Subject: Shoulder turret for our dart play vest

Hello,

We sell a play vest for children from eight up and want a motorised toy dart turret for it. It sits on one shoulder and follows the wearer's head, using radio signals from an earpiece or hand remote that we already have. We expect to sell 50,000 a year. The turret should leave the factory at about 18 euros, without darts, vest or controls.

It fires our 12.7 x 66 mm foam darts, about 1 g each. We want at least eight loaded, at least one shot a second, and 7 m of flight with the muzzle raised. It should aim 80 degrees to each side, and from 25 degrees below level to 40 above, at 80 degrees per second or better. The child should also be able to set the gun higher by hand, and it must stay there. Two hours of normal play per charge, please. Our charger takes a 7.4 V lithium pack outside the toy, through an XT30 plug.

At rest it may be 320 mm long, 100 wide and 310 high, and weigh 900 g at most. Children will grab it: 30 N at the muzzle in the rest pose, in any direction, must not break it.

The vest plate is fixed. Four T-studs enter 8 mm openings and slide 10 mm rearward in 4 mm slots. The openings are 81 mm apart front to rear, 73 mm apart across the front pair and 36 mm across the rear pair. A latch needs a 6 x 12 mm window on the centre line, 51 mm behind the front openings.

It is for dry use, indoors and out, and must suit EN 71 and EN 62115. No powered joint may admit a 5 mm rod, no wires may show, and the battery must need a tool, with no loose screw.

Regards

# The design

**What the brief turns into**

- Holding the gun: I allow 250 g for the head, centred about 100 mm ahead of its tilt axis. That is 0.25 × 9.81 × 0.10 = 0.25 N m.
- A grab: the muzzle is 276 mm from the rear hinge at rest, so 30 N makes 8.3 N m. No small gearbox holds that. The joints must give way and then meet solid stops.
- A shot: 7 m asks for about 11 m/s, or ½ × 0.001 × 11² = 0.06 J per dart.

**Getting the gun over the shoulder**

1. **Three joints, two of them driven.** Pan turns in the base. An arm rises rearward to an elbow set by hand, 78 mm behind the pan axis. A link of 81.5 mm comes forward again to the driven tilt joint. A plain column would be simpler, but the child could not raise the gun. A motor in the elbow would add a third joint gearbox and its cost.

2. **The elbow clicks.** A friction hinge creeps as it wears. Here 24 teeth give 15-degree steps, and a stop ends them at 30 degrees, where the tilt joint stands 27 mm higher. Opening to 55 degrees would add only 8 mm. Beyond that the joint sinks again, the wires show from straight ahead, and off the vest the turret can tip over. At 30 degrees arm, link and head, about 550 g, centre at most 38 mm from the pan axis. That puts the whole turret's centre 550 × 38 / 790 = 26 mm from it, and the base's nearest edge is 45 mm away. Link and head load the elbow with about 0.5 N m, and running, at up to 3 g, makes that 1.5. The spring, of 1.7 mm wire, presses with about 79 N on 45-degree flanks at 13 mm radius: 79 × 0.013 = 1.03 N m before friction. With friction I estimate 1.6 N m greased and 2.8 dry. Wire of 1.5 mm would press with 48 N and hold 1.0 N m greased, which a jolt of 2 g uses up.

**Nine darts and one bore**

3. **A revolving drum.** A straight stack of eight darts is 8 × 12.7 = 102 mm tall before its spring and walls. A drum 66 mm across takes nine and is loaded from behind. The chambers lie on a 24 mm radius. Their waist of 12.4 mm grips the foam.

4. **Two flywheels throw the dart.** An air piston needs a sealed cylinder behind the drum, where only 26 mm is free ahead of the link's barrel. Wheels of 22 mm at 12,000 rpm have a rim speed of π × 0.022 × 200 = 13.8 m/s, which leaves room for slip. The gap is 10.5 mm, so the foam is squeezed by 2.2 mm.

5. **One motor feeds and indexes.** A crank of 15 mm throw moves a pusher 30 mm. Its blade shoves the dart 16 mm, into the wheels. A pin on the blade runs between two crowns of ramps and turns the drum 40 degrees per stroke, which saves a motor. The back stroke carries the drum 26 degrees, past a sprung ball's crest at 20, and the ball finishes the step. The reduction is 25 × 46/11 = 104.5. The crank's rated 0.09 N m gives 0.09/0.015 = 6 N at mid-stroke, against 4 N needed.

**Drives that a child can force**

6. **One gearbox, used twice.** Bought servos would be quick to design in, but two of them cost more than two small brushed motors with moulded gears at this volume. A worm and two spur stages give 36 × 50/12 × 42/10 = 630. Torque is 0.0022 × 630 × 0.42 = 0.58 N m, rated at 0.55. Tilt needs 0.25. Pan needs about 0.1 when the wearer leans 30 degrees. The worm also holds the joint with the power off.

7. **A clutch, then stops.** A spring presses the output gear into face teeth, which slip at an estimated 0.9 N m. The potentiometer sits behind the clutch, so the angle stays known after a slip. At the elbow, two pairs of lugs at 17.5 mm radius share 8.3 N m: 237 N each on 3.6 × 3 mm, or 22 MPa. The single pan lug sees 30 × 0.178 = 5.3 N m at 21 mm, or about 21 MPa. ABS yields near 40.

8. **Plain bearings and narrow gaps.** The three joints are slow, so moulded trunnions of 18 mm and a hub of 30 mm run greased in plain bores. That serves the price. Lips on both forks stand 4.2 mm from the link's round barrels: too narrow for the rod, wide enough for the wires.

**Power and hidden wires**

9. **Eleven wires run inside.** They pass the pan hub, arm and elbow. Five end at the tilt gearbox and six go on to the head. Each joint has a slack bow or loop. Slip rings would allow endless pan but cost more, and 90 degrees each way is enough.

10. **The pack comes out to charge.** Two 14500 cells hold 7.4 × 0.8 = 5.9 Wh. At a mean of 2.5 W that is 2.4 hours. One 6 A switch cuts every drive. The bridges for pan and tilt are limited to 1 A each.

**How it is made**

- At 50,000 a year, every plastic piece is injection moulded. This asks for even walls (2 mm outside, 1.6 mm in cases), draft, and shells split on the middle plane.
- ABS: all other mouldings, such as base, turntable, shells, caps, cases, cage, drum and guide tube.
- Acetal: worms, crank gear, output hubs, spindles, flywheels, ratchet, pan retainer, detent wheel.
- Glass-filled nylon: the loaded joint gears and the pusher. Plain nylon: the feed wheel and detent ring.
- Springs are coiled, the tether stud is cold headed and plated, and the two-layer board is reflow soldered, with its through-hole power socket soldered afterwards.
- Bought: five 130-size motors, two potentiometers, switches, battery pack, plugs, sounder, lamp, steel pins, ball and screws.

**Order of assembly**

1. Press on the worms. Build and grease the two joint gearboxes and the feed.
2. Screw the flywheel motors to the cage, press on the wheels, and close the cage, push in the guide tube and close the muzzle round it.
3. Lay detent, wires and tilt gearbox in the near link shell and close it.
4. Lay link, feed, launcher, ball and drum in the near head shell, close it and screw on the tilt caps.
5. Screw the elbow caps to the arm shells from inside, close these round link and foot plate, then screw on the turntable.
6. Fit switch, lamp, sounder and stud to the cover, and pass the hub through it. Fit retainer, pan gearbox and board, and plug in.
7. Close the base, then fit battery and door.

For service, with the battery out, the base plate comes off with four screws and the board's plugs are then in reach.

**Check against the brief**

- Size at rest: met, 284 x 90 x 273 mm of 320 x 100 x 310.
- Mass: met on an estimate of 790 g against 900; to be weighed.
- Darts: met, nine. Darts of 72 mm do not fit.
- Rate: met by calculation, 12,000 / 104.5 = 115 shots a minute unloaded and 90 rated, against 60.
- Range of 7 m: to be tested.
- Aim: met with the elbow shut, 90 degrees each side, 29 down and 46 up. Each click of the elbow raises the lower limit by 15 degrees. The first click thus leaves 14 down, the second none, and both miss the 25 asked: is it enough to reach them with the gun at its lowest? If not, tilt must reach 26 degrees lower.
- Speed: met by calculation, 72,000 / 630 = 114 degrees per second unloaded and 90 rated, against 80.
- Stays where set: met at rest by calculation, 1.6 N m greased against 0.5. Not shown when running at 3 g, which takes 1.5: the grip depends on the grease and the margin is small, so running play is to be tested, and a slip calls for steeper flanks on the side that carries the gun's weight, so that lifting gets no harder. To raise the gun to the first click, a hand lifting straight up under the tilt joint has a lever of 81.5 × cos 35° = 67 mm and needs (1.6 + 0.5) / 0.067 = 31 N greased and 49 N dry. For the second click the lever is 52 mm, which makes 40 and 63 N; whether a child of eight manages that is to be tested too.
- Two hours: 2.4 by calculation, but the mean of 2.5 W is assumed. Motors running together take 2.3 × 7.4 = 17 W, so real play has to be measured; above 5.9 / 2 = 3 W the pack must grow.
- 30 N grab: the stops hold by calculation if both elbow pairs bear. One alone would see 44 MPa, so the lugs must be widened or fitted to meet together; the whole turret is to be tested.
- Vest plate: met in plan, with keyholes 81, 73 and 36 mm apart, 10 mm of slide and the latch window 51 mm back. The floor there is 3 mm thick: how high are your studs under their heads?
- 5 mm rod: met at the lips, 4.2 mm; to be gauged through both ranges. Missed at the powered drum, which is open for loading: an empty chamber admits the rod. The drum needs a cover whose switch cuts feed and flywheels when it is lifted to load. The muzzle also admits the rod, as far as the flywheels, about 55 mm in; it is no joint and must let a 12.7 mm dart out. Whether a child's finger reaches the wheels is to be tested, and if it does, the muzzle must be longer. The model that follows has neither the cover nor a longer muzzle, and cover, finger test and the wires seen from above all hold up its release.
- Hidden wires: met with the elbow shut, and from straight ahead at both raised clicks: at 30 degrees the window in the link's barrel begins 14 mm under the elbow's axis, and the arm's front edge covers all that lies more than 6 mm under it. Missed at the raised clicks from the front and more than about 30 degrees above, as an adult may look: with the muzzle up, the wires show over the arm's lip. A longer lip, or a window farther round the barrel, has to be worked out; the model has neither.
- Battery behind a tool, captive screw: met, a washer keeps the M3 screw in the door.
- Charger: met, the 7.4 V pack comes out with an XT30 plug.
- Following the head: not shown. The model's board carries only its sockets; radio and software have to be worked out with your earpiece and remote.
- EN 71 and EN 62115: to be tested.
- 18 euros: not costed; parts, moulds and labour must be priced before release. The shared gearbox, plain bearings, hand-set elbow and single feed motor serve it. The 38 different moulded pieces work against it, and the drum's cover and its switch come on top.
- Dry use: met; no joint is sealed.
- Weak spots: with all play taken up, the drum passes the ball's crest by only about 2 degrees; a longer ramp has to be worked out. The flywheels run on the motors' own bushes, whose wear is to be tested. The elbow's spring pushes the link's two shells apart with 79 N at all times; whether the ABS creeps under it is to be tested.

design.py (build123d, millimetres) builds the pieces and their assembly, and ends with product, the parts list, where each made piece names the folder of its shop programs. Its other words: bodies: what moves as one, the first standing still; joins: how the copies of a body hold; joints: a tree, each at 0 in the pose drawn; stops: copies that meet at the end of a range; loops: pins that close a linkage; couples: gears, screws, belts and cables; followers: pushed along until they touch; springs: their two ends; cables: drawn only; order: each copy with the way it comes from, and how far; show: about six seconds of the product at work; stands: false if it is held, hung or bolted down; mounted: what a wall, door or bench holds; along: threaded on before the wire is fixed; pushed: stays until it is moved on; yearly: how many are made in a year; spec: the ratings, loads, sizes and flows of such a product; drives: what moves each axis; tools: tool points with their payload. Part 1 of 3:

FILE: design.py
"""Motion tracking shoulder blaster turret: a toy that pans and tilts a drum-fed foam dart launcher."""
import math
from functools import cache

from build123d import *


# ---- Moulding
WALL = 2.0  # outer shells
CASE_WALL = 1.6  # gearcases and cage
SKIN_DRAFT, DRAFT, SHUT_OFF = 1.0, 0.6, 3  # degrees: faces that show; ribs, bosses and bores; edges of openings
LIP, LIP_HEIGHT, LIP_PLAY = 0.9, 1.2, 0.2  # tongue along each seam
RIB = 1.3
RELIEF = 0.7  # depth of grooves and panels in the skin

# ---- Screws: 2.6 thread-forming pan heads, M2 into motors and switch
SCREW, SCREW_SHORT, SCREW_LONG = 2.6, 8, 10
PILOT, CLEARANCE_HOLE, BOSS = 2.1, 2.9, 5.4
WELL, WELL_BOSS, WELL_FLOOR = 5.6, 8.4, 1.8
M2_HOLE = 2.4

# ---- Skeleton: the pan axis is x = y = 0, the muzzle points to -x
ELBOW = (78, 142.5)  # x, z
LINK_LENGTH, LINK_ANGLE = 81.5, 35
BORE_ANGLE = 16
SKIN_TURN = 3  # the lines of the head's skin run this much flatter than the bore
TILT = (ELBOW[0] - LINK_LENGTH * math.cos(math.radians(LINK_ANGLE)), ELBOW[1] + LINK_LENGTH * math.sin(math.radians(LINK_ANGLE)))
PAN_RANGE, ELBOW_RANGE, TILT_RANGE = 90, 30, (-45, 30)
OVERTRAVEL = 3  # degrees from the end of a driven range to its stop

# ---- Base
BASE_OUTLINE = [(-65, -45), (58, -45), (81, -24), (81, 24), (58, 45), (-65, 45)]
BASE_SEAM, BASE_SHOULDER, BASE_TOP = 6, 45, 60
BASE_SLOPES = (10.3, 7.5, 14, 7.5, 10.3, 16.3)  # how far each side leans in above the shoulder
BASE_CEILING = BASE_TOP - WALL
LEDGE, LEDGE_DEPTH = (-57, 51), 1.5
BASE_SCREWS = [(-55.5, -36.6), (-55.5, 36.6), (47, -36.6), (47, 36.6)]
BASE_SCREW_SEAT = 36
SIDE_PANELS = [(-44, -13, 9.5), (-4.5, 8, 9.5), (14.5, 21, 10)]  # from, to, lean
SIDE_PANEL_FOOT, SIDE_PANEL_LEDGE, SIDE_PANEL_HEAD = 44.3, 47.3, 37
TOP_DIMPLES = [(-39, -26), (-39, 26), (52, -27), (52, 27), (59, -14)]
SOUNDER_AT, SOUNDER_D, SOUNDER_HEIGHT = (44.5, 2), 20, 4
SOUND_SLOTS = [(-6.5, 7), (0, 17), (6.5, 12)]  # offset, length
LAMP_AT, LAMP_SEAT = (-42, 9), 56
STUD_AT, STUD_D, STUD_HEAD, STUD_PROUD, STUD_SUNK = (37, -21), 3.4, 8, 6.8, 7
SWITCH_X, SWITCH_FLOOR, SWITCH_BACK, SWITCH_HALF = -54, 50, -48.5, 24
SWITCH_TRAVEL, SWITCH_HOLES, SWITCH_STEM = 8, 14, 3
KNOB, KNOB_FLANGE, SWITCH_SPACER = (5.8, 7.8, 10.4), 1, 1.4  # the flange runs between cover and switch
BAY = (-59, -23.4, -28.4, 28.4)  # battery bay
BAY_TOP, DOOR_LAP, DOOR_EAR, DOOR_CUP = 17.4, 1.5, 34.4, 4.3
DOOR_X, NAIL_NOTCH = (BAY[0] + BAY[1]) / 2, -20
DOOR_HOOKS, HOOK_WIDTH, HOOK_REACH = (DOOR_X - 6.5, DOOR_X + 6.5), 6, 2.7
DOOR_SCREW, DOOR_WELL, KEEPER, INSERT = 3, 6.2, (6.5, 0.5), 4  # M3 in a brass insert; driven through a nylon washer, it stays in the door
PACK = (29, 52, 15)  # two 14500 cells with their protection board
PACK_AT = (BAY[0] + PACK[0] / 2 + 0.4, BAY[2] + PACK[1] / 2 + 0.4)
XT30, INLINE_X = (5.2, 10.2), -26.3  # the pack's inline plug lies beside it
LEAD_WINDOW = (-29.6, -23.6, 7.8, 19.4)  # passes the XT30 socket
BOARD_BACK, BOARD_THICK, BOARD_CORNER = 35.6, 1.6, 1  # the board hangs face down in the cover, so its y is the base's -y
BOARD_OUTLINE = [(-60, -30), (-49, -30), (-49, -41), (-4, -41), (-4, -27), (-22, -27), (-22, 24), (-17, 24), (-17, 41), (-49, 41), (-49, 30), (-60, 30)]
BOARD_HOLES = [(-56.3, -24), (-56.3, 24), (-8, -30.7), (-26.5, 16.5)]
JST = {  # pitch; the socket past its end pins, behind and before them; its height; mated height
    "VH": (3.96, 2.9, 4.5, 5.2, 11, 16.5), "XH": (2.5, 2.45, 2.35, 3.4, 7, 9.8), "PH": (2, 1.95, 1.7, 2.8, 6, 8)}
SOCKETS = {  # series, pins, middle of the row, turn
    "Power": ("VH", 2, (-43.5, -35.4), 0), "Head": ("XH", 4, (-26.5, -1), 90),
    "Pan": ("PH", 5, (-31.5, -36.5), 0), "Arm": ("PH", 7, (-15.5, -36.5), 0), "Signal": ("PH", 4, (-33.5, 12), 90)}
WIRE, WIRE_PITCH, POWER_WIRE, WIRE_BEND = 1.2, 1.3, 1.5, 3.25  # 24 and 22 AWG stranded, bent to 3.25 diameters
WIRE_GRIP, WIRE_GRIP_TIP = 2.3, 9.9  # a slot that pinches two wires side by side
LOOM_CLAMP, LOOM_WIDTH = (-24.6, 20), 8  # a rib of the cover pinches the loom on the board's back
# Keyholes for the T-studs of the vest's plate, wider apart in front so that the base goes on one way only, and the window for its latch
KEYHOLES, KEYHOLE, KEYHOLE_SLOT, MOUNT_FLOOR = [(-25, -36.5), (-25, 36.5), (56, -18), (56, 18)], 8, 4, 3
LATCH_AT, LATCH_WINDOW = (26, 0), (6, 12)

# ---- Pan joint
TABLE_D, TABLE_BOTTOM, ARM_FOOT = 52, 60.1, 63
HUB_D, HUB_BOTTOM, RUNNING_PLAY = 30, 49.7, 0.4
RETAINER_D, RETAINER_THICK, RETAINER_SCREW_R = 37, 3.6, 10.7
PAN_STOP_R, PAN_STOP_WIDTH, PAN_STOP_ARC = 21, 3.4, 44
PAN_WIRES, PLUG_WINDOW = (-10.4, 0), (-11.8, -4, -6.5, 6.5)  # the loom's plugs pass the window one after the other
FOOT_SCREWS = [(4, -8.3), (4, 8.3), (0.5, 0)]
FOOT_NOTCH = (-14.5, 10, 13)  # from, to, half width
FOOT_FLANGE = (-22, 17, 21)
FOOT_FLOOR, FOOT_PLATE = ARM_FOOT + 3.2, 2.4
PAN_BOX_Z, PAN_BOX_TURN = 15.5, 10

# ---- Arm, in x and z
EAR = 27  # half width of the forks of arm and head
MOUTH = 21.4  # half width between the ears
ARM_EAR_R, HEAD_EAR_R = 27, 28
ARM_BEAM = [(-26.5, ARM_FOOT), (22.5, ARM_FOOT), (92, 125), (71, 150.5), (48, 130)]
ARM_TOE = [(-33.5, ARM_FOOT), (8, ARM_FOOT), (8, 84), (-10, 84)]
ARM_SKIRT = [(-33.5, ARM_FOOT), (22.5, ARM_FOOT), (35.5, 74.6), (-20.5, 74.6)]
ARM_SHOULDER = [(46, 122), (58, 118), (72, 130), (66, 146), (46, 138.5)]
SKIRT_HALF, ARM_BEVEL, NECK_BLEND = 28.5, (21, 2.5), 12
ARM_SCREWS = [(59.5, 111, 6), (30.6, 103.3, 6), (25, 80.5, 6), (5.6, 81.6, 6)]  # x, z, seat
ARM_MOUTH = [(36, 143.2), (63, 124.3), (84, 124), (91, 103), (125, 103), (125, 180), (36, 180)]

# ---- Link, from the tilt axis toward the elbow
LINK_HALF, BARREL_R = 21, 24
LINK_BEAM = [(0, -23), (LINK_LENGTH, -23), (LINK_LENGTH + 12, 20), (LINK_LENGTH, 29), (17, 27.5), (-3, 23.5)]
LINK_PANEL = [(22, 6), (41, -9), (58, -9.4), (58, 10), (64, 17.5), (64, 21.5), (22, 20.5)]
KEY_R, KEY_ANGLES, KEY_TIP = 18.9, (10, 105), 9.5  # two screw bosses, and a short boss opposite each, key the detent ring
TILT_BOX_Z, TILT_BOX_TURN = -15.5, 6

# ---- Hinges: the four trunnions are alike
TRUNNION_D, TRUNNION_TIP = 18, 16
HEXAGON, HEXAGON_PLAY, HEXAGON_TOP = 10, 0.1, 22
STOP_R, STOP_WIDTH, STOP_ARC, STOP_HEIGHT = 17.5, 3.6, 40, 3.5  # a pair of stops bears 8 N m: a hand's 30 N on the nose
THRUST_R = 22.6
HINGE_GAP = 4.2  # between a fork's lip and the link's barrel: too narrow for a finger, wide enough for the loom
ELBOW_LIP_DEPTH, ELBOW_LIP_LENGTH = 25.6, 10  # the arm's lip lies along the shut link, this far under its axis
CAP_R, CAP_PEG_R, CAP_PEG = 27, 17, 2.4
DETENTS, DETENT_DEPTH, DETENT_R, DETENT_FACE = 24, 1.1, 15.2, 13.6
DETENT_FLANK = 45  # with the drag on its keys it lets go at 1.6 N m greased and 2.8 dry; link and head weigh on it with 0.5, and with 1.5 at 3 g
DETENT_RING_R, DETENT_THICK = 18.2, 2.3
ELBOW_SPRING = dict(wire=1.7, outer=15.2, active_coils=6, free_length=39, fitted_length=25)

# ---- 130-size motor, shaft along +z from its front face
MOTOR_D, MOTOR_FLATS, MOTOR_LENGTH = 20, 15, 25
SHAFT_D, SHAFT_LENGTH, SHAFT_BORE = 2, 14, 1.92
ARMATURE_D, ARMATURE = 12.6, (-17, -5)
MOTOR_HOLES, MOTOR_TABS, MOTOR_TAB_LENGTH = 6.15, 6.5, 2.6

# ---- Gears
FINE, COARSE, PRESSURE_ANGLE, SHIFT = 0.5, 0.8, 20, 0.3
BACKLASH, ROOT_FILLET = 0.2, 0.3  # modules
WORM_D, WORM_LENGTH, WORM_AT = 5, 10, 6.1
WORM_LEAD = math.pi * FINE
WORM_WHEEL_TEETH, FIRST_PINION, SECOND_TEETH, SECOND_PINION, OUTPUT_TEETH = 36, 12, 50, 10, 42
FEED_WHEEL_TEETH, FEED_PINION, CRANK_TEETH = 25, 11, 46
PIN_D, PIN_SEAT, PIN_BORE = 2, 2.04, 2.2
PRESS = 0.03  # of a 3 mm pin in ABS, and of each fit between a joint and its potentiometer


def polar(radius, angle, centre=(0, 0)):
    return centre[0] + radius * math.cos(math.radians(angle)), centre[1] + radius * math.sin(math.radians(angle))


# ---- Gearbox of pan and tilt: the output axis is z, the floor's underside z = 0
SECOND_WAY, FIRST_WAY = -16, 59
SECOND_AT = polar(COARSE * (SECOND_PINION + OUTPUT_TEETH) / 2, SECOND_WAY)
FIRST_AT = polar(FINE * (FIRST_PINION + SECOND_TEETH) / 2, FIRST_WAY, SECOND_AT)
BOX_MOTOR = (39.6, FIRST_AT[1] - (FINE * WORM_WHEEL_TEETH + WORM_D) / 2, CASE_WALL + MOTOR_FLATS / 2)
BOX_ROOM = [(-18, -7.5), (-7.5, -18), (16, -19.2), (30, -19.2), (38, -14.2), (38, 14), (33, 18), (-7.5, 18), (-18, 7.5)]
BOX_RIM, BOX_TOP, EAR_THICK = 22, 23.6, 1.8
BOX_SCREWS, BOX_EARS = [(14.5, 16.6), (33.8, -14.6)], [(47, 13), (60, 13)]
BOX_PIN_Z, BOX_PIN_LENGTH = 4, 20
POT, POT_HEIGHT, POT_SHAFT, POT_FLAT = 12, 2.8, 4, 1.5
POT_PINS, POT_PIN_END, POT_PIN_Z = (2.5, 0, -2.5), -8.5, 1.4
POT_WINDOW = (17, 30, -17, -11.5)  # passes the pan plug
CRUSH_RIB, CRUSH_RIB_PITCH, PIVOT_D = 1, 10.2, 2.9
CLUTCH_SEAT, OUTPUT_Z, CLUTCH_FACE = 6.3, 16.2, 18.7
CLUTCH_D, CLUTCH_TEETH, CLUTCH_DEPTH, CLUTCH_PLAY = 25.8, 18, 0.8, 0.02
SECOND_Z, SECOND_TOP, SPINDLE_FLANGE = 12.4, 15.1, 13.6
SPINDLE_D, SPINDLE_SQUARE, SPINDLE_TOP, JOURNAL_D, COLLAR_TOP = 8, 5.4, 21.2, 12, 26
HUB_TOP = HEXAGON_TOP - TILT_BOX_Z
CLUTCH_SPRING = dict(wire=1.4, outer=12.8, active_coils=2.5, free_length=15, fitted_length=OUTPUT_Z - CLUTCH_SEAT)

# ---- Head skin, from the tilt axis: rearward, upward
HOUSING_HALF, CHEEK_HALF, CRADLE_HALF, RAIL_HALF, SIGHT_HALF = 33, 38, 30, 9, 14
HOUSING = [(-157.5, -24), (-104, -28), (-90, -27), (-90.5, 23), (-110, 45.5), (-154, 44.5), (-160.5, 41)]
CHIN = [(-104, -28), (-80, -26), (-90.5, -10), (-104, -10)]
CHEEK = [(-151, -3), (-91, -3), (-91.5, 23), (-150, 24)]
CRADLE = [(-100, -25.5), (-36, -25), (-35, 4), (-100, 5.5)]
BREECH = [(-45, -25), (0, -25.5), (0, 5.5), (-26.6, 41.8), (-43, 42.7)]  # darts are loaded over its top
RAIL = [(-100, -32), (-45, -32.5), (-33, -19), (-107, -19)]
SIGHT = [(-140, 38), (-116, 38), (-125.5, 51.5), (-135.5, 51.5)]
DRUM_BAY = [(-116, 46), (-111, 42), (-110, 24), (-80, 22), (-80, 70), (-116, 70)]
HEAD_MOUTH = [(-17, -40), (40, -40), (40, 40), (-10, 40), (-10, 15), (-17, -15)]
CHEEK_GROOVES, CHEEK_GROOVE_FIRST, CHEEK_GROOVE_PITCH = 8, -128.5, 4.1
LOUVRES, LOUVRE_FIRST, LOUVRE_PITCH = 5, -80.5, 8
RAIL_TEETH, RAIL_TOOTH_FIRST, RAIL_TOOTH_PITCH = 6, -99, 8.6
TRUSS_FIRST, TRUSS_PITCH, TRUSS_BAYS = -80, 17, 3
MUZZLE = [(-186, -14), (-152.5, -14), (-152.5, 34), (-190.5, 34)]
MUZZLE_HALF, MUZZLE_ROUND, MUZZLE_STEP = 21, 9, -172
MUZZLE_CATCH = (-156.3, -154.6, 4, 16)  # one a side takes a sideways push on the nose
FLANGE_THICK, FLANGE_HEIGHT, FLANGE_HALF = 1.8, 4, 12  # a flange above and one below, each between the front wall and a rib, take a push up or down

# ---- Drum and nose, from the tilt axis: rearward along the bore, upward
BORE_HEIGHT, CHAMBER_R, CHAMBERS = -1, 24, 9
DRUM_HEIGHT = BORE_HEIGHT + CHAMBER_R
STEP = 360 / CHAMBERS
DRUM_REAR, DRUM_LENGTH, BAND_LENGTH, BAND_R, TUBE_D = -50.5, 59, 21, 32.7, 15.4
BEAD, BEAD_WIDTH = 0.5, 2.6  # round the band's rear edge
CHAMBER_D, SLOT_LENGTH, SLOT_WIDTH = 12.4, 22, 3.8  # the chamber's waist grips a 12.7 foam dart
# The drum takes the kit's 66 long darts; those of 72 are too long for it.
DART_D, DART_BODY, DART_TIP = 12.7, 57, 9  # the tails lie flush with the drum, for the blade's stroke
DRUM_HUB_BORE, DRUM_HUB_FLAT = 8, 3.2
AXLE_D, AXLE_LENGTH, AXLE_FRONT = 3, 95, -120.3
BULKHEAD, AXLE_RIB = -117.6, -27.2
DRUM_NOSE = BULKHEAD + 0.3 - DRUM_REAR
DART_STOP, DART_STOP_FOOT, DART_STOP_TOP, DART_STOP_HALF = -116.9, 39.4, 44, 13  # a dart pushed home on it passes the bulkhead and the bay's edge by 0.3 or more
# On the back stroke a ramp carries the drum 26 degrees, over the ball's crest at 20 and the gable's at 10; the ball or the gable does the rest.
CROWN_INNER, CROWN_OUTER, CROWN_ROOM, INDEX_PIN = 12.4, 14.6, 15.5, 2.2
GABLE = [(5.8, -1), (34.2, -1), (34.2, 0), (10.4, 3.7), (9.2, 3.7), (5.8, 0)]  # degrees, height over the drum's rear face
RAMP_TIP, RATCHET_FACE, RATCHET_BACK = 9.8, 16.2, 22
RAMP = [(-7.1, RATCHET_FACE), (21.4, RATCHET_FACE), (21.3, 15.2), (-5, RAMP_TIP), (-6.7, RAMP_TIP)]
SLEEVE_R, SLEEVE_WALL = 12.1, 1.2  # carries the ramps
RATCHET_SEAT = 16  # from here back it runs on the axle
STAR_R, NOTCH_ANGLE = 9.5, 60  # the ball's notches meet in crests, so that it pulls the drum in from anywhere
NOTCH_R = polar(STAR_R, STEP / 2)[0] - polar(STAR_R, STEP / 2)[1] / math.tan(math.radians(NOTCH_ANGLE))
BALL_D = 5
BALL_AT = (DRUM_REAR + 20.4, DRUM_HEIGHT)
BALL_R = NOTCH_R + BALL_D / 2 / math.sin(math.radians(NOTCH_ANGLE))
BALL_SPRING = dict(wire=0.45, outer=4.6, active_coils=10, free_length=13.5, fitted_length=12)  # 0.85 N in a notch, 2 N on a crest
BALL_SEAT = math.sqrt((BALL_D / 2) ** 2 - (BALL_SPRING["outer"] / 2 - BALL_SPRING["wire"]) ** 2)  # the ball nests in the spring's end
HEAD_SCREWS = [(-148.8, 27.5, 12), (-95.5, -28, 6), (-51, -22.3, 8), (-30.5, -20.6, 6), (-20.7, 21.9, 4)]  # x, y, seat; the last one's tube stops the axle
MUZZLE_SCREWS = [(-179, 15, 0), (-164.5, -15.2, 0)]
NOSE_D, NOSE_FRONT, NOSE_RAKE = 23, -196, 1.6
GUIDE_REAR, GUIDE_FRONT, GUIDE_BORE, GUIDE_D = -148.5, -192, 14.6, 17.6

# ---- Flywheel cage, from the bore's axis
WHEEL_X, WHEEL_D, WHEEL_WIDTH, WHEEL_GAP = -133, 22, 9, 10.5
WHEEL_Y = (WHEEL_D + WHEEL_GAP) / 2
CAGE_ROOF, CAGE_FLOOR, CAGE_FRONT, CAGE_BORE = 5, -8, -152.5, 14.6
CAGE_SCREWS = [(-149.3, -13.6), (-149.3, 13.6)]

# ---- Feed, x along the bore, z upward from the tilt axis
CRANK_X, THROW, CRANK_REST, CRANK_PIN = -86.7, 15, 63, 3.4
FEED_WHEEL_WAY = 190
FEED_WHEEL_AT = polar(COARSE * (FEED_PINION + CRANK_TEETH) / 2, FEED_WHEEL_WAY, (CRANK_X, 0))
FEED_MOTOR = (FEED_WHEEL_AT[0] - 13, FEED_WHEEL_AT[1] + (FINE * FEED_WHEEL_TEETH + WORM_D) / 2, -21)
DECK, CRANK_TOP, CRANK_WIDTH = -13, -15.7, 3.5
PINION_TOP = -16.6  # the yoke passes 0.7 over it with all play taken up
YOKE_HALF, YOKE_RIM, BAR_HALF, PUSHER_THICK, GUIDE_PLAY = 19.5, 4.3, 5, 2.4, 0.1
YOKE_X = polar(THROW, CRANK_REST, (CRANK_X, 0))[0]
BLADE_REACH = DRUM_REAR - CRANK_X  # the index pin is clear of both crowns from 54.5 to 71.3 degrees of the crank
FEED_END = -40
FEED_SCREWS = [(-114, 12.6), (-114, -13.6), (-63, 8.7)]
DECK_TABS = [(-100, HOUSING_HALF), (-58, CRADLE_HALF)]
CYCLE_SWITCH, CYCLE_PLUNGER, CYCLE_TRAVEL, CYCLE_NOSE = (4.8, 8.6, 3), 2.4, 2.1, 2
CYCLE_HOLES, CYCLE_HOLE = [(2.4, -2.9), (2.4, 2.9)], 1.4
# The switch closes at 0.6, so the lobe under the crank holds it shut from 55.5 to 70.5 degrees: only where the drum is free.
CYCLE_WAY, CYCLE_Z, LOBE_R, LOBE_D, LOBE_LIFT = -35, -21, 15.5, 5.5, 1.1
CYCLE_SWITCH_AT = Pos(CRANK_X, 0, CYCLE_Z) * Rot(0, 0, CYCLE_WAY) * Pos(LOBE_R - LOBE_LIFT + CYCLE_PLUNGER, 0)


# ======== Features. A drafted feature has its size at its tip and grows toward its root.

def lean(height, draft=DRAFT):
    return abs(height) * math.tan(math.radians(draft))


def peg(at, d, z0, z1):
    """A short round without draft."""
    return Solid.make_cylinder(d / 2, abs(z1 - z0), Plane((at[0], at[1], min(z0, z1))))


def post(at, d, tip, root, draft=DRAFT):
    """A drafted boss, or the hole that a core pin leaves."""
    plane = Plane((at[0], at[1], tip), x_dir=(1, 0, 0), z_dir=(0, 0, root - tip))
    return Solid.make_cone(d / 2, d / 2 + lean(root - tip, draft), abs(root - tip), plane)


def pilot(at, mouth, floor):
    """The hole for a thread-forming screw, at its size halfway along the grip."""
    return post(at, PILOT - 2 * lean(abs(floor - mouth) - SCREW_SHORT / 2), floor, mouth)


def prism(outline, tip, root, grow=0.0, draft=DRAFT):
    """A drafted extrusion of a polygon."""
    with BuildSketch() as profile:
        Polygon(*outline, align=None)
        offset(amount=grow + lean(root - tip, draft), kind=Kind.INTERSECTION)
    face = profile.face() if profile.face().normal_at().Z > 0 else -profile.face()
    solid = Solid.extrude_taper(face, (0, 0, abs(root - tip)), draft)
    return (solid if tip > root else solid.mirror(Plane.XY)).moved(Pos(0, 0, root))


def rectangle(x0, x1, y0, y1):
    return [(x0, y0), (x1, y0), (x1, y1), (x0, y1)]


def block(x0, x1, y0, y1, tip, root, grow=0.0, draft=DRAFT):
    return prism(rectangle(x0, x1, y0, y1), tip, root, grow, draft)


def slab(x0, x1, y0, y1, z0, z1):
    """A low box without draft."""
    return Solid.make_box(x1 - x0, y1 - y0, z1 - z0, Plane((x0, y0, z0)))


def pad(outline, z0, z1):
    """A low polygon without draft."""
    return Solid.extrude(Face(Wire.make_polygon([(x, y, z0) for x, y in outline])), (0, 0, z1 - z0))


def arc_wall(centre, radius, width, angle, arc, tip, root):
    """A drafted wall along an arc whose middle lies at angle."""
    half, grow = width / 2, lean(root - tip)
    ring = turned([(radius - half, tip), (radius + half, tip), (radius + half + grow, root), (radius - half - grow, root)])
    wedge = prism([(0, 0), polar(2 * radius, 180 - arc / 2), polar(2 * radius, 180 + arc / 2)], tip, root, -grow / 2)
    return (ring & wedge).solid().moved(Pos(*centre) * Rot(0, 0, angle + 180))


def hexagon(across_flats, turn=0, centre=(0, 0)):
    return [polar(across_flats / math.sqrt(3), turn + 60 * k, centre) for k in range(6)]


def turned(profile):
    """A solid of revolution about z, from (radius, z)."""
    return Solid.revolve(Face(Wire.make_polygon([(r, 0, z) for r, z in profile])), 360, Axis.Z)


def along_bore(profile, height=0):
    """A solid of revolution about a line along x, from (radius, x); its seam lies below the parting."""
    return turned(profile).moved(Pos(0, height, 0) * Rot(0, 90, 0))


def rod(d, x0, x1, height=0):
    return along_bore([(0, x0), (d / 2, x0), (d / 2, x1), (0, x1)], height)


def joined(*solids):
    return Part() + [s for solid in solids for s in solid.solids()]


def skin_turned(solid):
    return solid.rotate(Axis.Z, SKIN_TURN)


def facet(outline, height, bevels=None, inset=0.0, base=0):
    """A drafted, bevelled lobe of a shell. bevels: for an edge of the outline, the height where its bevel starts and how far it leans in."""
    with BuildPart() as lobe:
        with BuildSketch(Plane.XY.offset(base)):
            Polygon(*outline, align=None)
            if inset:
                offset(amount=-inset, kind=Kind.INTERSECTION)
        extrude(amount=height - inset - base, taper=SKIN_DRAFT)
        for edge, (start, run) in (bevels or {}).items():
            a, b = Vector(*outline[edge]), Vector(*outline[(edge + 1) % len(outline)])
            outward = (b - a).normalized().cross(Vector(0, 0, 1))
            normal = (outward * (height - start) + Vector(0, 0, run)).normalized()
            origin = a + Vector(0, 0, start) - outward * lean(start - base, SKIN_DRAFT) - normal * inset
            split(bisect_by=Plane(origin, z_dir=normal), keep=Keep.BOTTOM)
    return lobe.part


def barrel(at, radius, height, inset):
    return post(at, 2 * (radius - inset - lean(height - inset, SKIN_DRAFT)), height - inset, 0, SKIN_DRAFT)


def seam(skin, outer, inner, z0, z1):
    """A band along a shell's parting line between two insets: its tongue or its groove."""
    rim = lambda inset: skin(inset).faces().filter_by(Plane.XY).sort_by(Axis.Z)[0]
    return joined(*[Solid.extrude(face, (0, 0, z1 - z0)).moved(Pos(0, 0, z0 - face.center().Z)) for face in rim(outer).cut(rim(inner)).faces()])


def tongue(skin, openings=()):
    band = seam(skin, WALL - LIP, WALL, -LIP_HEIGHT, 0)
    return band.cut(*openings) if openings else band


def groove(skin):
    return seam(skin, WALL - LIP - LIP_PLAY, WALL + LIP_PLAY, -LIP_HEIGHT - LIP_PLAY, LIP_HEIGHT + LIP_PLAY)


def within(skin, *features):
    """Ribs and bosses, ended inside the wall of a shell."""
    return [s for feature in features for s in (feature & skin(LIP)).solids()]


def screw_bosses(skin, screws):
    return within(skin, *[post(s, BOSS, s[2], CHEEK_HALF) for s in screws])


def tie(skin, screw, angle):
    """A web from a boss to the wall beside it."""
    return within(skin, block(0, 7, -2.3, 2.3, screw[2] + 0.3, CHEEK_HALF).moved(Pos(*screw[:2]) * Rot(0, 0, angle)))


def wire_grip(skin, at, angle):
    """Two ribs that take the pull of the loom off its solder joints"""
    rib = block(-2, 2, WIRE_GRIP / 2, WIRE_GRIP / 2 + RIB, WIRE_GRIP_TIP, CHEEK_HALF)
    return within(skin, *[rib.moved(Pos(*at) * Rot(0, 0, angle + turn)) for turn in (0, 180)])


def pilots(skin, screws):
    return [pilot(s, s[2], s[2] + 23) & skin(WALL) for s in screws]


def well_bosses(skin, screws):
    """The far shell's tubes that sink each screw; they reach past the parting to the near shell's bosses."""
    tubes = [post(s, WELL_BOSS, -s[2], CHEEK_HALF) for s in screws]
    past = skin(WALL + LIP_PLAY).mirror(Plane.XY)
    return within(skin, *tubes) + [part for s, tube in zip(screws, tubes) if s[2] for part in (tube & past).solids()]


def wells(screws):
    return [hole for s in screws for hole in (post(s, WELL, WELL_FLOOR - s[2], CHEEK_HALF + 2), peg(s, CLEARANCE_HOLE, -s[2] - 1, WELL_FLOOR - s[2]))]


def gear_outline(module, teeth, shift=0.0, addendum=0.9):
    """Involute teeth; the first points along +x. The coarse ones carry the most, and have rounded roots."""
    alpha = math.radians(PRESSURE_ANGLE)
    pitch = module * teeth / 2
    base, tip, root = pitch * math.cos(alpha), pitch + module * (addendum + shift), pitch - module * (1.25 - shift)
    involute = lambda r: math.tan(math.acos(base / r)) - math.acos(base / r)
    half = lambda r: math.degrees(module * (math.pi / 2 + 2 * shift * math.tan(alpha) - BACKLASH / 2) / 2 / pitch + involute(pitch) - involute(max(r, base)))
    rounding = ROOT_FILLET * module if module == COARSE else 0
    foot, spread = root + rounding, math.degrees(rounding / root)
    start, sag = max(base, foot), 1 - math.sqrt(0.5)
    edges = []
    for k in range(teeth):
        turn = 360 * k / teeth
        for side in (-1, 1):
            edges.append(Edge.make_three_point_arc(*[polar(r, turn + side * half(r)) for r in (start, (start + tip) / 2, tip)]))
            if start > foot:
                edges.append(Edge.make_line(polar(foot, turn + side * half(foot)), polar(start, turn + side * half(foot))))
            if rounding:
                edges.append(Edge.make_three_point_arc(*[polar(root + up * rounding, turn + side * (half(foot) + out * spread)) for up, out in ((1, 0), (sag, sag), (0, 1))]))
        edges.append(Edge.make_line(polar(tip, turn - half(tip)), polar(tip, turn + half(tip))))
        edges.append(Edge.make_line(polar(root, turn + half(foot) + spread), polar(root, turn + 360 / teeth - half(foot) - spread)))
    return Face(Wire.combine(edges)[0])


def teeth_between(module, teeth, shift, z0, z1):
    return Solid.extrude(gear_outline(module, teeth, shift), (0, 0, z1 - z0)).moved(Pos(0, 0, z0))


def face_teeth(count, r0, r1, face, depth, flank=45):
    """Radial ridges that point down from a face: a clutch's teeth, or the grooves that take them."""
    slope = math.tan(math.radians(flank))
    section = Face(Wire.make_polygon([(r0, y / slope, face + z) for y, z in ((-depth, 0.2), (-depth, 0), (-0.15, 0.15 - depth), (0.15, 0.15 - depth), (depth, 0), (depth, 0.2))]))
    ridge = Solid.extrude(section, (r1 - r0, 0, 0))
    return [ridge.rotate(Axis.Z, 360 * k / count) for k in range(count)]


def crown(profile, inner):
    """A ring of cam teeth, one a chamber, whose flanks are radial."""
    middle, root = (profile[0][0] + profile[1][0]) / 2, profile[0][1]
    tip = max((z for _, z in profile), key=lambda z: abs(z - root))
    ends = [Wire.make_polygon([(r, r * math.tan(math.radians(a - middle)), z) for a, z in profile]) for r in (inner - 1, CROWN_OUTER + 1)]
    ring = turned([(inner - lean(tip - root), root), (CROWN_OUTER + lean(tip - root), root), (CROWN_OUTER, tip), (inner, tip)])
    tooth = (Solid.make_loft(ends, ruled=True).rotate(Axis.Z, 180) & ring).solid()
    return [tooth.rotate(Axis.Z, 180 + middle + STEP * k) for k in range(CHAMBERS)]


# ======== Base

@cache
def base_skin(inset=0.0):
    return facet(BASE_OUTLINE, BASE_TOP, {k: (BASE_SHOULDER, run) for k, run in enumerate(BASE_SLOPES)}, inset, BASE_SEAM)


def switch_recess(grow=0.0):
    return block(-70, SWITCH_BACK, -SWITCH_HALF, SWITCH_HALF, SWITCH_FLOOR - grow, BASE_TOP + 1, grow)


def pan_bore(grow=0.0):
    return post((0, 0), HUB_D + RUNNING_PLAY + 2 * grow, HUB_BOTTOM + 0.2, BASE_TOP + 1)


SWITCH_SEAT = SWITCH_FLOOR - WALL - SWITCH_SPACER
BOARD_POSTS = [(x, -y) for x, y in BOARD_HOLES]
PAN_BOX = Pos(0, 0, PAN_BOX_Z) * Rot(0, 0, PAN_BOX_TURN)


def make_base_cover():
    gearbox_posts = [tuple((PAN_BOX * Pos(*ear)).position)[:2] for ear in BOX_EARS]
    lid_top = PAN_BOX_Z + BOX_TOP
    with BuildPart() as cover:
        add(base_skin())
        add(base_skin(WALL), mode=Mode.SUBTRACT)
        # posts of the board, and the recess of the power switch in the front slope
        add(within(base_skin, switch_recess(WALL), *[post(at, BOSS, BOARD_BACK, BASE_TOP) for at in BOARD_POSTS]))
        add(switch_recess(), mode=Mode.SUBTRACT)
        add([peg((SWITCH_X, y), 5, SWITCH_SEAT, SWITCH_FLOOR) for y in (-SWITCH_HOLES, SWITCH_HOLES)])
        with BuildSketch(Plane.XY.offset(SWITCH_FLOOR)):
            with Locations((SWITCH_X, 0)):
                Rectangle(KNOB[0] + 0.6, KNOB[1] + SWITCH_TRAVEL + 0.8)
                with GridLocations(0, 2 * SWITCH_HOLES, 1, 2):
                    Circle(M2_HOLE / 2)
        extrude(amount=SWITCH_SEAT - SWITCH_FLOOR, mode=Mode.SUBTRACT)
        # three slanted panels in each side slope
        for x0, x1, slant in SIDE_PANELS:
            outline = [(x0, -SIDE_PANEL_FOOT), (x1, -SIDE_PANEL_FOOT), (x1 + slant, -SIDE_PANEL_HEAD), (x0 + slant, -SIDE_PANEL_HEAD)]
            panel = prism(outline, SIDE_PANEL_LEDGE, BASE_TOP) - base_skin(RELIEF)
            add([panel, panel.mirror(Plane.XZ)], mode=Mode.SUBTRACT)
        # plain bearing of the turntable, and the two walls, each tied to it, that stop the retainer's lug
        add(post((0, 0), HUB_D + RUNNING_PLAY + 2 * WALL, HUB_BOTTOM + 0.2, BASE_CEILING + 0.5))
        add(pan_bore(), mode=Mode.SUBTRACT)
        for side in (-1, 1):
            middle = side * (PAN_RANGE + OVERTRAVEL + PAN_STOP_ARC)
            add(arc_wall((0, 0), PAN_STOP_R, PAN_STOP_WIDTH, middle, PAN_STOP_ARC, HUB_BOTTOM - RETAINER_THICK, BASE_CEILING + 0.5))
            web = block(HUB_D / 2 + 1.5, PAN_STOP_R, -RIB / 2, RIB / 2, HUB_BOTTOM + 0.8, BASE_CEILING + 0.5)
            add([web.rotate(Axis.Z, middle + turn) for turn in (-17, 17)])
        # bosses for the base plate, the gearbox, the stud and the lamp; seat of the sounder
        add(within(base_skin, *[post(at, BOSS, BASE_SCREW_SEAT, BASE_TOP) for at in BASE_SCREWS]))
        add([post(at, BOSS, lid_top, BASE_CEILING + 0.5) for at in gearbox_posts])
        add([post(STUD_AT, 7, BASE_TOP - STUD_SUNK - 1.5, BASE_CEILING + 0.5), peg(LAMP_AT, 6, LAMP_SEAT, BASE_CEILING + 0.5)])
        with BuildSketch(Plane.XY.offset(BASE_CEILING)):
            with Locations(SOUNDER_AT):
                Circle(SOUNDER_D / 2 + 1.4)
                Circle(SOUNDER_D / 2 + 0.1, mode=Mode.SUBTRACT)
        extrude(amount=-2.5)
        add(pilots(base_skin, [(*at, BASE_SCREW_SEAT) for at in BASE_SCREWS]), mode=Mode.SUBTRACT)
        add([pilot(at, lid_top, BASE_CEILING) for at in gearbox_posts], mode=Mode.SUBTRACT)
        add([pilot(at, BOARD_BACK, SWITCH_FLOOR - WALL if at[0] < SWITCH_BACK else BASE_CEILING) for at in BOARD_POSTS], mode=Mode.SUBTRACT)
        # the loom's clamp: a rib between two guides
        x, y = LOOM_CLAMP
        add(block(x - RIB / 2, x + RIB / 2, y - LOOM_WIDTH / 2 - 1, y + LOOM_WIDTH / 2 + 1, BOARD_BACK + WIRE_GRIP, BASE_CEILING + 0.5))
        add([block(x - 2, x + 2, *sorted((y + side * LOOM_WIDTH / 2, y + side * (LOOM_WIDTH / 2 + RIB))), BOARD_BACK + 0.2, BASE_CEILING + 0.5) for side in (-1, 1)])
        add([peg(STUD_AT, STUD_D - PRESS, BASE_TOP - STUD_SUNK, BASE_TOP), peg(LAMP_AT, 3.1, LAMP_SEAT, BASE_TOP)], mode=Mode.SUBTRACT)
        # sound slots and dimples in the top
        with BuildSketch(Plane.XY.offset(BASE_TOP)):
            for shift, length in SOUND_SLOTS:
                with Locations((SOUNDER_AT[0] + shift, SOUNDER_AT[1])):
                    SlotOverall(length, 2, rotation=90)
        extrude(amount=-WALL, mode=Mode.SUBTRACT)
        with BuildSketch(Plane.XY.offset(BASE_TOP)):
            with Locations(*TOP_DIMPLES):
                Circle(2)
        extrude(amount=-RELIEF, mode=Mode.SUBTRACT)
        add(groove(base_skin).moved(Pos(0, 0, BASE_SEAM)), mode=Mode.SUBTRACT)
    return cover.part


def door_outline(grow):
    x0, x1, y, ear = BAY[0] - DOOR_LAP - grow, BAY[1] + DOOR_LAP + grow, BAY[3] + DOOR_LAP + grow, 5.2 + grow
    return [(x1, y), (x0, y), (x0, -y), (DOOR_X - ear, -y), (DOOR_X - ear, -DOOR_EAR - ear), (DOOR_X + ear, -DOOR_EAR - ear), (DOOR_X + ear, -y), (x1, -y)]


PLATE_RIBS = (-10, 13.4, 38)
DOOR_SCREW_AT = (DOOR_X, -DOOR_EAR)
INSERT_FACE = DOOR_CUP + KEEPER[1]
HOOK_LIP = BAY[3] + WALL + 0.4  # from here on the floor carries the door's hooks


def hook_windows():
    """For each hook: a way through the bay's wall from below, and the room over the floor from above."""
    spans = [(x - HOOK_WIDTH / 2 - 0.3, x + HOOK_WIDTH / 2 + 0.3) for x in DOOR_HOOKS]
    return [slab(*span, BAY[3] - 1, HOOK_LIP, 0, 2 * WALL + 0.4) for span in spans], [slab(*span, HOOK_LIP, HOOK_LIP + 2.4, WALL, 2 * WALL + 0.4) for span in spans]


def make_base_plate():
    roof, pack_end = BAY_TOP + WALL, PACK_AT[1] + PACK[1] / 2 + 0.4
    with BuildPart() as plate:
        add(prism(BASE_OUTLINE, 0, BASE_SEAM, -lean(BASE_SEAM, SKIN_DRAFT), SKIN_DRAFT))
        add(prism(BASE_OUTLINE, WALL, BASE_SEAM, -WALL - lean(BASE_SEAM - WALL, SKIN_DRAFT), SKIN_DRAFT), mode=Mode.SUBTRACT)
        add(tongue(base_skin).moved(Pos(0, 0, BASE_SEAM + LIP_HEIGHT)))
        # ledge along each long side, between the corner blocks
        ledge = slab(*LEDGE, BASE_OUTLINE[4][1] - LIP, 50, BASE_SEAM - LEDGE_DEPTH, BASE_SEAM)
        add([ledge, ledge.mirror(Plane.XZ)], mode=Mode.SUBTRACT)
        # the vest mount's keyholes and latch window, each in a thicker floor
        with BuildSketch(Plane.XY.offset(WALL)):
            with Locations(*[(x + KEYHOLE / 2, y) for x, y in KEYHOLES]):
                RectangleRounded(2 * KEYHOLE + 5, KEYHOLE + 6, 2)
            with Locations(LATCH_AT):
                RectangleRounded(LATCH_WINDOW[0] + 5, LATCH_WINDOW[1] + 5, 2)
        extrude(amount=MOUNT_FLOOR - WALL)
        # battery bay with the door's rebate, the boss of its insert and the windows for its hooks
        add(pad(door_outline(WALL + 0.1), WALL, 2 * WALL) & prism(BASE_OUTLINE, 0, BASE_SEAM, -LIP))
        add(block(*BAY, roof, WALL, WALL))
        add([peg(DOOR_SCREW_AT, DOOR_WELL + 6.2, WALL, INSERT_FACE + CASE_WALL), post(DOOR_SCREW_AT, 2 * INSERT, INSERT_FACE + 8.5, INSERT_FACE)])
        add(block(*BAY, BAY_TOP, 0), mode=Mode.SUBTRACT)
        add([block(BAY[0] + PACK[0] + 0.8, BAY[0] + PACK[0] + 0.8 + RIB, *span, 2 * WALL + 0.6, BAY_TOP + 0.5) for span in ((BAY[2] - 1, -20), (20, BAY[3] + 1))])
        add(block(PACK_AT[0], PACK_AT[0] + RIB, pack_end, BAY[3] + 1, 2 * WALL + 0.6, BAY_TOP + 0.5))
        add([peg(DOOR_SCREW_AT, DOOR_WELL + 3, 0, INSERT_FACE), peg(DOOR_SCREW_AT, INSERT, INSERT_FACE, INSERT_FACE + 7)], mode=Mode.SUBTRACT)
        add([pad(door_outline(0.2), 0, WALL), *hook_windows()[0], *hook_windows()[1]], mode=Mode.SUBTRACT)
        add(slab(BAY[0] - DOOR_LAP - 0.8, BAY[0], NAIL_NOTCH - 5, NAIL_NOTCH + 5, 0, WALL), mode=Mode.SUBTRACT)
        add(slab(*LEAD_WINDOW, BAY_TOP, roof), mode=Mode.SUBTRACT)
        # screw wells, stiffening ribs, and two props under the pan gearbox
        add([post(at, WELL_BOSS, BASE_SCREW_SEAT, WALL / 2) for at in BASE_SCREWS])
        add([slab(x, x + RIB, -43.5, 43.5, WALL, WALL + 2.8) for x in PLATE_RIBS])
        add([block(x, x + RIB, -8, 12, PAN_BOX_Z - 0.3, WALL) for x in PLATE_RIBS[:2]])
        add([post(at, WELL, BASE_SCREW_SEAT - WELL_FLOOR, 0) for at in BASE_SCREWS], mode=Mode.SUBTRACT)
        add([peg(at, CLEARANCE_HOLE, BASE_SCREW_SEAT - WELL_FLOOR, BASE_SCREW_SEAT) for at in BASE_SCREWS], mode=Mode.SUBTRACT)
        with BuildSketch():
            with Locations(*KEYHOLES):
                RectangleRounded(KEYHOLE, KEYHOLE, 1)
                with Locations((KEYHOLE / 2, 0)):
                    SlotOverall(2 * KEYHOLE, KEYHOLE_SLOT)
            with Locations(LATCH_AT):
                RectangleRounded(*LATCH_WINDOW, 1)
        extrude(amount=MOUNT_FLOOR, mode=Mode.SUBTRACT)
    return plate.part


def make_battery_door():
    """Two hooks at one end, and the cup of its captive screw at the other"""
    edge = BAY[3] + DOOR_LAP
    hook = [(edge - 2.4, WALL), (edge, WALL), (edge, WALL + 0.1), (edge + HOOK_REACH - 0.6, WALL + 0.1), (edge + HOOK_REACH, WALL + 0.6), (edge + HOOK_REACH, WALL + CASE_WALL), (edge - 2.4, WALL + CASE_WALL)]
    with BuildPart() as door:
        with BuildSketch():
            Polygon(*door_outline(0), align=None)
        extrude(amount=WALL)
        with BuildSketch(*[Plane.YZ.offset(x) for x in DOOR_HOOKS]):
            Polygon(*hook, align=None)
        extrude(amount=HOOK_WIDTH / 2, both=True)
        add(peg(DOOR_SCREW_AT, DOOR_WELL + 2.6, WALL, DOOR_CUP))
        add([peg(DOOR_SCREW_AT, DOOR_WELL, 0, DOOR_CUP - WELL_FLOOR), peg(DOOR_SCREW_AT, DOOR_SCREW + 0.4, 0, DOOR_CUP)], mode=Mode.SUBTRACT)
    return door.part


def make_switch_knob():
    x, y, grip = KNOB[0] / 2, KNOB[1] / 2, SWITCH_STEM / 2 - 0.04
    with BuildPart() as knob:
        add(block(-x, x, -y, y, KNOB[2], 0))
        chamfer(knob.edges().group_by(Axis.Z)[-1], 0.6)
        add(slab(-x - 1, x + 1, -y - 1.5, y + 1.5, 0, KNOB_FLANGE))
        add([slab(-grip, grip, -grip, grip, 0, 7), block(-grip, grip, -grip, grip, 3, 0, 0.15)], mode=Mode.SUBTRACT)
    return knob.part


def make_stud():
    with BuildPart() as stud:
        with BuildSketch(Plane.XZ):
            Polygon(*STUD_PROFILE, align=None)
        revolve(axis=Axis.Z)
    return stud.part


STUD_PROFILE = [(0, -STUD_SUNK), (STUD_D / 2 - 0.3, -STUD_SUNK), (STUD_D / 2, 0.5 - STUD_SUNK), (STUD_D / 2, STUD_PROUD - 1.7), (STUD_D / 2 + 0.3, STUD_PROUD - 1.4),
                (STUD_HEAD / 2 - 0.5, STUD_PROUD - 1.4), (STUD_HEAD / 2 - 0.3, STUD_PROUD - 1.1), (STUD_HEAD / 2 - 0.3, STUD_PROUD - 0.4), (STUD_HEAD / 2 - 0.8, STUD_PROUD), (0, STUD_PROUD)]


def make_main_board():
    """The bare board"""
    with BuildPart() as board:
        with BuildSketch() as outline:
            Polygon(*BOARD_OUTLINE, align=None)
            fillet(outline.vertices(), BOARD_CORNER)
            with Locations(*BOARD_HOLES):
                Circle(CLEARANCE_HOLE / 2, mode=Mode.SUBTRACT)
            with Locations(SOCKETS["Power"][2]):  # pins and peg of the JST VH socket
                with GridLocations(JST["VH"][0], 0, 2, 1):
                    Circle(0.85, mode=Mode.SUBTRACT)
                with Locations((-JST["VH"][0] / 2 - 1.5, 3.4)):
                    Circle(0.7, mode=Mode.SUBTRACT)
        extrude(amount=BOARD_THICK)
    return board.part


# ======== Pan joint

RETAINER_SCREWS = [polar(RETAINER_SCREW_R, angle) for angle in (0, 112, -112)]
RETAINER_SEAT = HUB_BOTTOM - 1.4  # the heads are sunk, clear of the loom


def above_floor(z, reach=40):
    """All above the arm's floor, which rises to both sides by its draft."""
    rise = lean(reach, SKIN_DRAFT)
    section = Face(Wire.make_polygon([(-reach, y, z + h) for y, h in ((0, 0), (reach, rise), (reach, reach), (-reach, reach), (-reach, rise))]))
    return Solid.extrude(section, (2 * reach, 0, 0))


def wire_window(tip, root, grow=0.0):
    return block(*PLUG_WINDOW, tip, root, grow)


def make_turntable():
    with BuildPart() as table:
        add(post((0, 0), TABLE_D - 0.1, ARM_FOOT + 0.6, TABLE_BOTTOM))
        add(above_floor(ARM_FOOT), mode=Mode.SUBTRACT)
        add(post((0, 0), HUB_D, HUB_BOTTOM, TABLE_BOTTOM))
        add(post((0, 0), HUB_D - 2 * WALL + 0.2, TABLE_BOTTOM, HUB_BOTTOM), mode=Mode.SUBTRACT)
        add([post(at, BOSS, HUB_BOTTOM, TABLE_BOTTOM) for at in RETAINER_SCREWS])
        add([pilot(at, HUB_BOTTOM, TABLE_BOTTOM) for at in RETAINER_SCREWS], mode=Mode.SUBTRACT)
        add([peg(at, CLEARANCE_HOLE, TABLE_BOTTOM, ARM_FOOT + 1) for at in FOOT_SCREWS], mode=Mode.SUBTRACT)
        add(wire_window(TABLE_BOTTOM, ARM_FOOT + 1), mode=Mode.SUBTRACT)
    return table.part


def foot_pocket(grow=0.0):
    return block(FOOT_NOTCH[0] + 1.6, FOOT_NOTCH[1] - WALL, 2.8 - FOOT_NOTCH[2], FOOT_NOTCH[2] - 2.8, ARM_FOOT + 0.4 + FOOT_PLATE - grow, FOOT_FLOOR + FOOT_PLATE + 1, grow)


def make_foot_plate():
    """Clamps the arm's floor to the turntable"""
    floor, top = FOOT_FLOOR, FOOT_FLOOR + FOOT_PLATE
    with BuildPart() as plate:
        add(slab(FOOT_FLANGE[0], FOOT_FLANGE[1], -FOOT_FLANGE[2], FOOT_FLANGE[2], floor - 1, top) & above_floor(floor))
        add(slab(FOOT_NOTCH[0] + 0.1, FOOT_NOTCH[1] - 0.1, 0.1 - FOOT_NOTCH[2], FOOT_NOTCH[2] - 0.1, ARM_FOOT + 0.4, top))
        add(foot_pocket(), mode=Mode.SUBTRACT)
        add([post(at, BOSS, ARM_FOOT + 9, ARM_FOOT + 1) for at in FOOT_SCREWS])
        add([pilot(at, ARM_FOOT, ARM_FOOT + 9) for at in FOOT_SCREWS], mode=Mode.SUBTRACT)
        add(wire_window(ARM_FOOT, top, 0.2), mode=Mode.SUBTRACT)
    return plate.part


def make_pan_retainer():
    """Takes the tipping load and the gearbox's hexagon, and the loom goes in sideways by its slot"""
    under, top = HUB_BOTTOM - RETAINER_THICK, PAN_BOX_Z + HUB_TOP
    with BuildPart() as retainer:
        add(post((0, 0), RETAINER_D, under, HUB_BOTTOM))
        add(block(-RETAINER_D, PAN_WIRES[0] + 1.8, -LOOM_WIDTH / 2 - 0.4, LOOM_WIDTH / 2 + 0.4, HUB_BOTTOM, under), mode=Mode.SUBTRACT)
        fillet(retainer.edges().group_by(Axis.Z)[0].filter_by(GeomType.LINE), 1.5)
        add([hole for at in RETAINER_SCREWS for hole in (peg(at, CLEARANCE_HOLE, under, HUB_BOTTOM), peg(at, WELL, under, RETAINER_SEAT))], mode=Mode.SUBTRACT)
        add(arc_wall((0, 0), PAN_STOP_R - 0.7, PAN_STOP_WIDTH + 1.4, 0, PAN_STOP_ARC, under, HUB_BOTTOM))  # stop lug
        add(post((0, 0), 15.2, top + 1.5, HUB_BOTTOM))
        add(hexagon_socket(PAN_BOX_TURN, top + 1.5, under, top), mode=Mode.SUBTRACT)
    return retainer.part


def hexagon_socket(turn, floor, mouth, shaft_tip, centre=(0, 0), play=-PRESS):
    """Takes the drafted hexagon whose tip stands at shaft_tip; a gearbox's seats tight on its taper."""
    return prism(hexagon(HEXAGON + play, turn, centre), floor, mouth, -lean(floor - shaft_tip))


# ======== Gearbox of pan and tilt

def motor_pocket(x0, y):
    return rectangle(x0, x0 + MOTOR_LENGTH + 0.2, y - MOTOR_D / 2 - 0.1, y + MOTOR_D / 2 + 0.1)


BOX_POCKET = motor_pocket(*BOX_MOTOR[:2])
BOX_EAR = [(38, 5), (65, 5), (65, 14.5), (62.5, 17), (38, 17)]


def gearcase_rooms(grow=0.0):
    return [prism(room, CASE_WALL - grow, BOX_RIM, grow) for room in (BOX_ROOM, BOX_POCKET)]


def gearcase_notches():
    """For the motor's front bush, and for its end cap and tabs."""
    x, y, z = BOX_MOTOR
    return [block(x - 3, x + 1, y - 3.1, y + 3.1, z - 3.1, BOX_RIM), block(x + MOTOR_LENGTH - 1, x + MOTOR_LENGTH + 4, y - 7.6, y + 7.6, z - 5.3, BOX_RIM, draft=SHUT_OFF)]

def make_gearcase():
    with BuildPart() as case:
        add(gearcase_rooms(CASE_WALL))
        with BuildSketch(Plane.XY.offset(BOX_RIM)):
            Polygon(*BOX_EAR, align=None)
        extrude(amount=-EAR_THICK)
        add(gearcase_rooms() + gearcase_notches(), mode=Mode.SUBTRACT)
        # bosses for the two gear pins and the lid's screws
        add([post(FIRST_AT, 5, BOX_MOTOR[2] - 1.45, CASE_WALL), post(SECOND_AT, 4.8, 10.4, CASE_WALL)])
        add([post(at, BOSS, BOX_RIM, CASE_WALL) & prism(BOX_ROOM, 0, BOX_RIM, 1) for at in BOX_SCREWS])
        add([peg(at, PIN_SEAT, BOX_PIN_Z, 11) for at in (FIRST_AT, SECOND_AT)], mode=Mode.SUBTRACT)
        add([pilot(at, BOX_RIM, CASE_WALL + 1) for at in BOX_SCREWS], mode=Mode.SUBTRACT)
        add([peg(at, CLEARANCE_HOLE, BOX_RIM - EAR_THICK, BOX_RIM) for at in BOX_EARS], mode=Mode.SUBTRACT)
        # pocket of the potentiometer, with crush ribs; it is open for the leads, which leave by a window in the floor
        with BuildSketch(Plane.XY.offset(CASE_WALL)):
            Rectangle(POT + 2.6, POT + 2.6)
            Rectangle(POT + 0.2, POT + 0.2, mode=Mode.SUBTRACT)
            with Locations((0, -POT / 2)):
                Rectangle(POT - 3, 4, mode=Mode.SUBTRACT)
        extrude(amount=POT_HEIGHT - 0.4)
        with BuildSketch(Plane.XY.offset(CASE_WALL)):
            with PolarLocations((POT + CRUSH_RIB) / 2 - PRESS, 4), GridLocations(0, CRUSH_RIB_PITCH, 1, 2):
                Circle(CRUSH_RIB / 2)
        extrude(amount=POT_HEIGHT - 1)
        add([peg((0, 0), PIVOT_D + 0.15, 0, CASE_WALL), slab(*POT_WINDOW, 0, CASE_WALL)], mode=Mode.SUBTRACT)
    return case.part


def make_gearcase_lid():
    x, y, z = BOX_MOTOR
    with BuildPart() as lid:
        with BuildSketch(Plane.XY.offset(BOX_RIM)):
            Polygon(*BOX_ROOM, align=None)
            Polygon(*rectangle(x - 2, x + MOTOR_LENGTH + 0.2, BOX_POCKET[0][1], BOX_POCKET[2][1]), align=None)
            offset(amount=CASE_WALL + 0.2, kind=Kind.INTERSECTION)
            Polygon(*BOX_EAR, align=None)
            with Locations(*BOX_SCREWS, *BOX_EARS):
                Circle(CLEARANCE_HOLE / 2, mode=Mode.SUBTRACT)
        extrude(amount=CASE_WALL)
        add([peg((0, 0), JOURNAL_D + 3.6, BOX_TOP, COLLAR_TOP), post(FIRST_AT, 5, 15.6, BOX_RIM)])
        add([peg(at, 5.6, BOX_TOP, BOX_TOP + 1.6) for at in (FIRST_AT, SECOND_AT)])
        add([block(x + at, x + at + RIB, y - 6, y + 6, z + MOTOR_FLATS / 2, BOX_RIM) for at in (4, 18)])  # hold the motor down
        add([peg(at, PIN_SEAT, 15, BOX_PIN_Z + BOX_PIN_LENGTH + 0.2) for at in (FIRST_AT, SECOND_AT)], mode=Mode.SUBTRACT)
        add(peg(SECOND_AT, 10.6, BOX_RIM, BOX_RIM + 0.5) - peg(SECOND_AT, 3.6, BOX_RIM, BOX_TOP), mode=Mode.SUBTRACT)  # clears the pinion's gate
        add(post((0, 0), JOURNAL_D + 0.2, COLLAR_TOP, BOX_RIM), mode=Mode.SUBTRACT)
    return lid.part


def make_worm():
    """Module 0.5, one start, right hand; pressed on a motor's knurled shaft."""
    tip, root, flank = WORM_D / 2 + 0.9 * FINE, WORM_D / 2 - 1.2 * FINE, math.tan(math.radians(PRESSURE_ANGLE))
    half = lambda r: WORM_LEAD / 4 + 0.02 + (r - WORM_D / 2) * flank
    section = Face(Wire.make_polygon([(r, 0, side * half(r)) for r, side in ((root, -1), (tip + 0.1, -1), (tip + 0.1, 1), (root, 1))]))
    one_turn = Solid.sweep(section, Edge.make_helix(WORM_LEAD, WORM_LEAD, WORM_D / 2), is_frenet=True)
    with BuildPart() as worm:
        add(peg((0, 0), 2 * tip, 0, WORM_LENGTH).rotate(Axis.Z, 90))
        for k in range(-1, math.ceil(WORM_LENGTH / WORM_LEAD) + 1):
            add(one_turn.moved(Pos(0, 0, k * WORM_LEAD)), mode=Mode.SUBTRACT, clean=False)
        add(peg((0, 0), SHAFT_BORE, 0, WORM_LENGTH), mode=Mode.SUBTRACT, clean=False)
    return worm.part


def make_worm_wheel():
    z = BOX_MOTOR[2]
    with BuildPart() as gear:
        add(teeth_between(FINE, WORM_WHEEL_TEETH, 0, z - 1.25, z + 1.25))
        add(teeth_between(FINE, FIRST_PINION, SHIFT, z + 1.25, 15.4))
        add(peg((0, 0), PIN_BORE, 0, BOX_RIM), mode=Mode.SUBTRACT)
    return gear.part


def make_second_gear():
    with BuildPart() as gear:
        add(teeth_between(FINE, SECOND_TEETH, -SHIFT, SECOND_Z, SECOND_TOP))
        add(teeth_between(COARSE, SECOND_PINION, SHIFT, SECOND_TOP, BOX_RIM - 0.2))
        add(peg((0, 0), 4.8, 10.6, SECOND_Z))
        add(peg((0, 0), PIN_BORE, 0, BOX_RIM), mode=Mode.SUBTRACT)
    return gear.part


def make_output_gear():
    """Runs free on the spindle; the spring presses its grooves on the hub's teeth."""
    with BuildPart() as gear:
        add(teeth_between(COARSE, OUTPUT_TEETH, -SHIFT, OUTPUT_Z, OUTPUT_Z + 5.2))
        add(peg((0, 0), 27, CLUTCH_FACE, BOX_RIM), mode=Mode.SUBTRACT)
        add(face_teeth(CLUTCH_TEETH, 8.6, 13.2, CLUTCH_FACE, CLUTCH_DEPTH), mode=Mode.SUBTRACT)
        add(peg((0, 0), SPINDLE_D + 0.25, OUTPUT_Z, CLUTCH_FACE), mode=Mode.SUBTRACT)
    return gear.part


def make_output_hub():
    with BuildPart() as hub:
        add([peg((0, 0), CLUTCH_D, CLUTCH_FACE + CLUTCH_PLAY, SPINDLE_TOP), peg((0, 0), 15, SPINDLE_TOP, BOX_RIM - 0.2)])
        add(face_teeth(CLUTCH_TEETH, 9, 12.7, CLUTCH_FACE + CLUTCH_PLAY, CLUTCH_DEPTH))
        add(post((0, 0), JOURNAL_D, COLLAR_TOP + 0.5, SPINDLE_TOP))
        add(prism(hexagon(HEXAGON), HUB_TOP, COLLAR_TOP))
        chamfer(hub.edges().group_by(Axis.Z)[-1], 0.5)
        side = (SPINDLE_SQUARE - PRESS) / 2
        add(slab(-side, side, -side, side, OUTPUT_Z, SPINDLE_TOP), mode=Mode.SUBTRACT)
        add([post((0, 0), WELL, SPINDLE_TOP + WELL_FLOOR, HUB_TOP), peg((0, 0), CLEARANCE_HOLE, OUTPUT_Z, HUB_TOP)], mode=Mode.SUBTRACT)
    return hub.part


def make_spindle():
    """Seats the clutch spring, and turns the potentiometer by its flat, which is tight in the rotor."""
    flange = CLUTCH_SEAT - CASE_WALL
    side, shaft = SPINDLE_SQUARE / 2, (POT_SHAFT + PRESS) / 2
    with BuildPart() as spindle:
        add(turned([(0, 0.2), (PIVOT_D / 2, 0.2), (PIVOT_D / 2, CASE_WALL + 0.1), (POT_SHAFT / 2 - 0.3, CASE_WALL + 0.1), (shaft, CASE_WALL + 0.6), (shaft, flange), (0, flange)]))
        add(slab(POT_FLAT + PRESS, 3, -3, 3, 0, flange), mode=Mode.SUBTRACT)
        add([peg((0, 0), SPINDLE_FLANGE, flange, CLUTCH_SEAT), post((0, 0), SPINDLE_D, CLUTCH_FACE - 0.1, CLUTCH_SEAT)])
        add(slab(-side, side, -side, side, CLUTCH_FACE - 0.1, SPINDLE_TOP))
        add(pilot((0, 0), SPINDLE_TOP, CLUTCH_SEAT), mode=Mode.SUBTRACT)
    return spindle.part
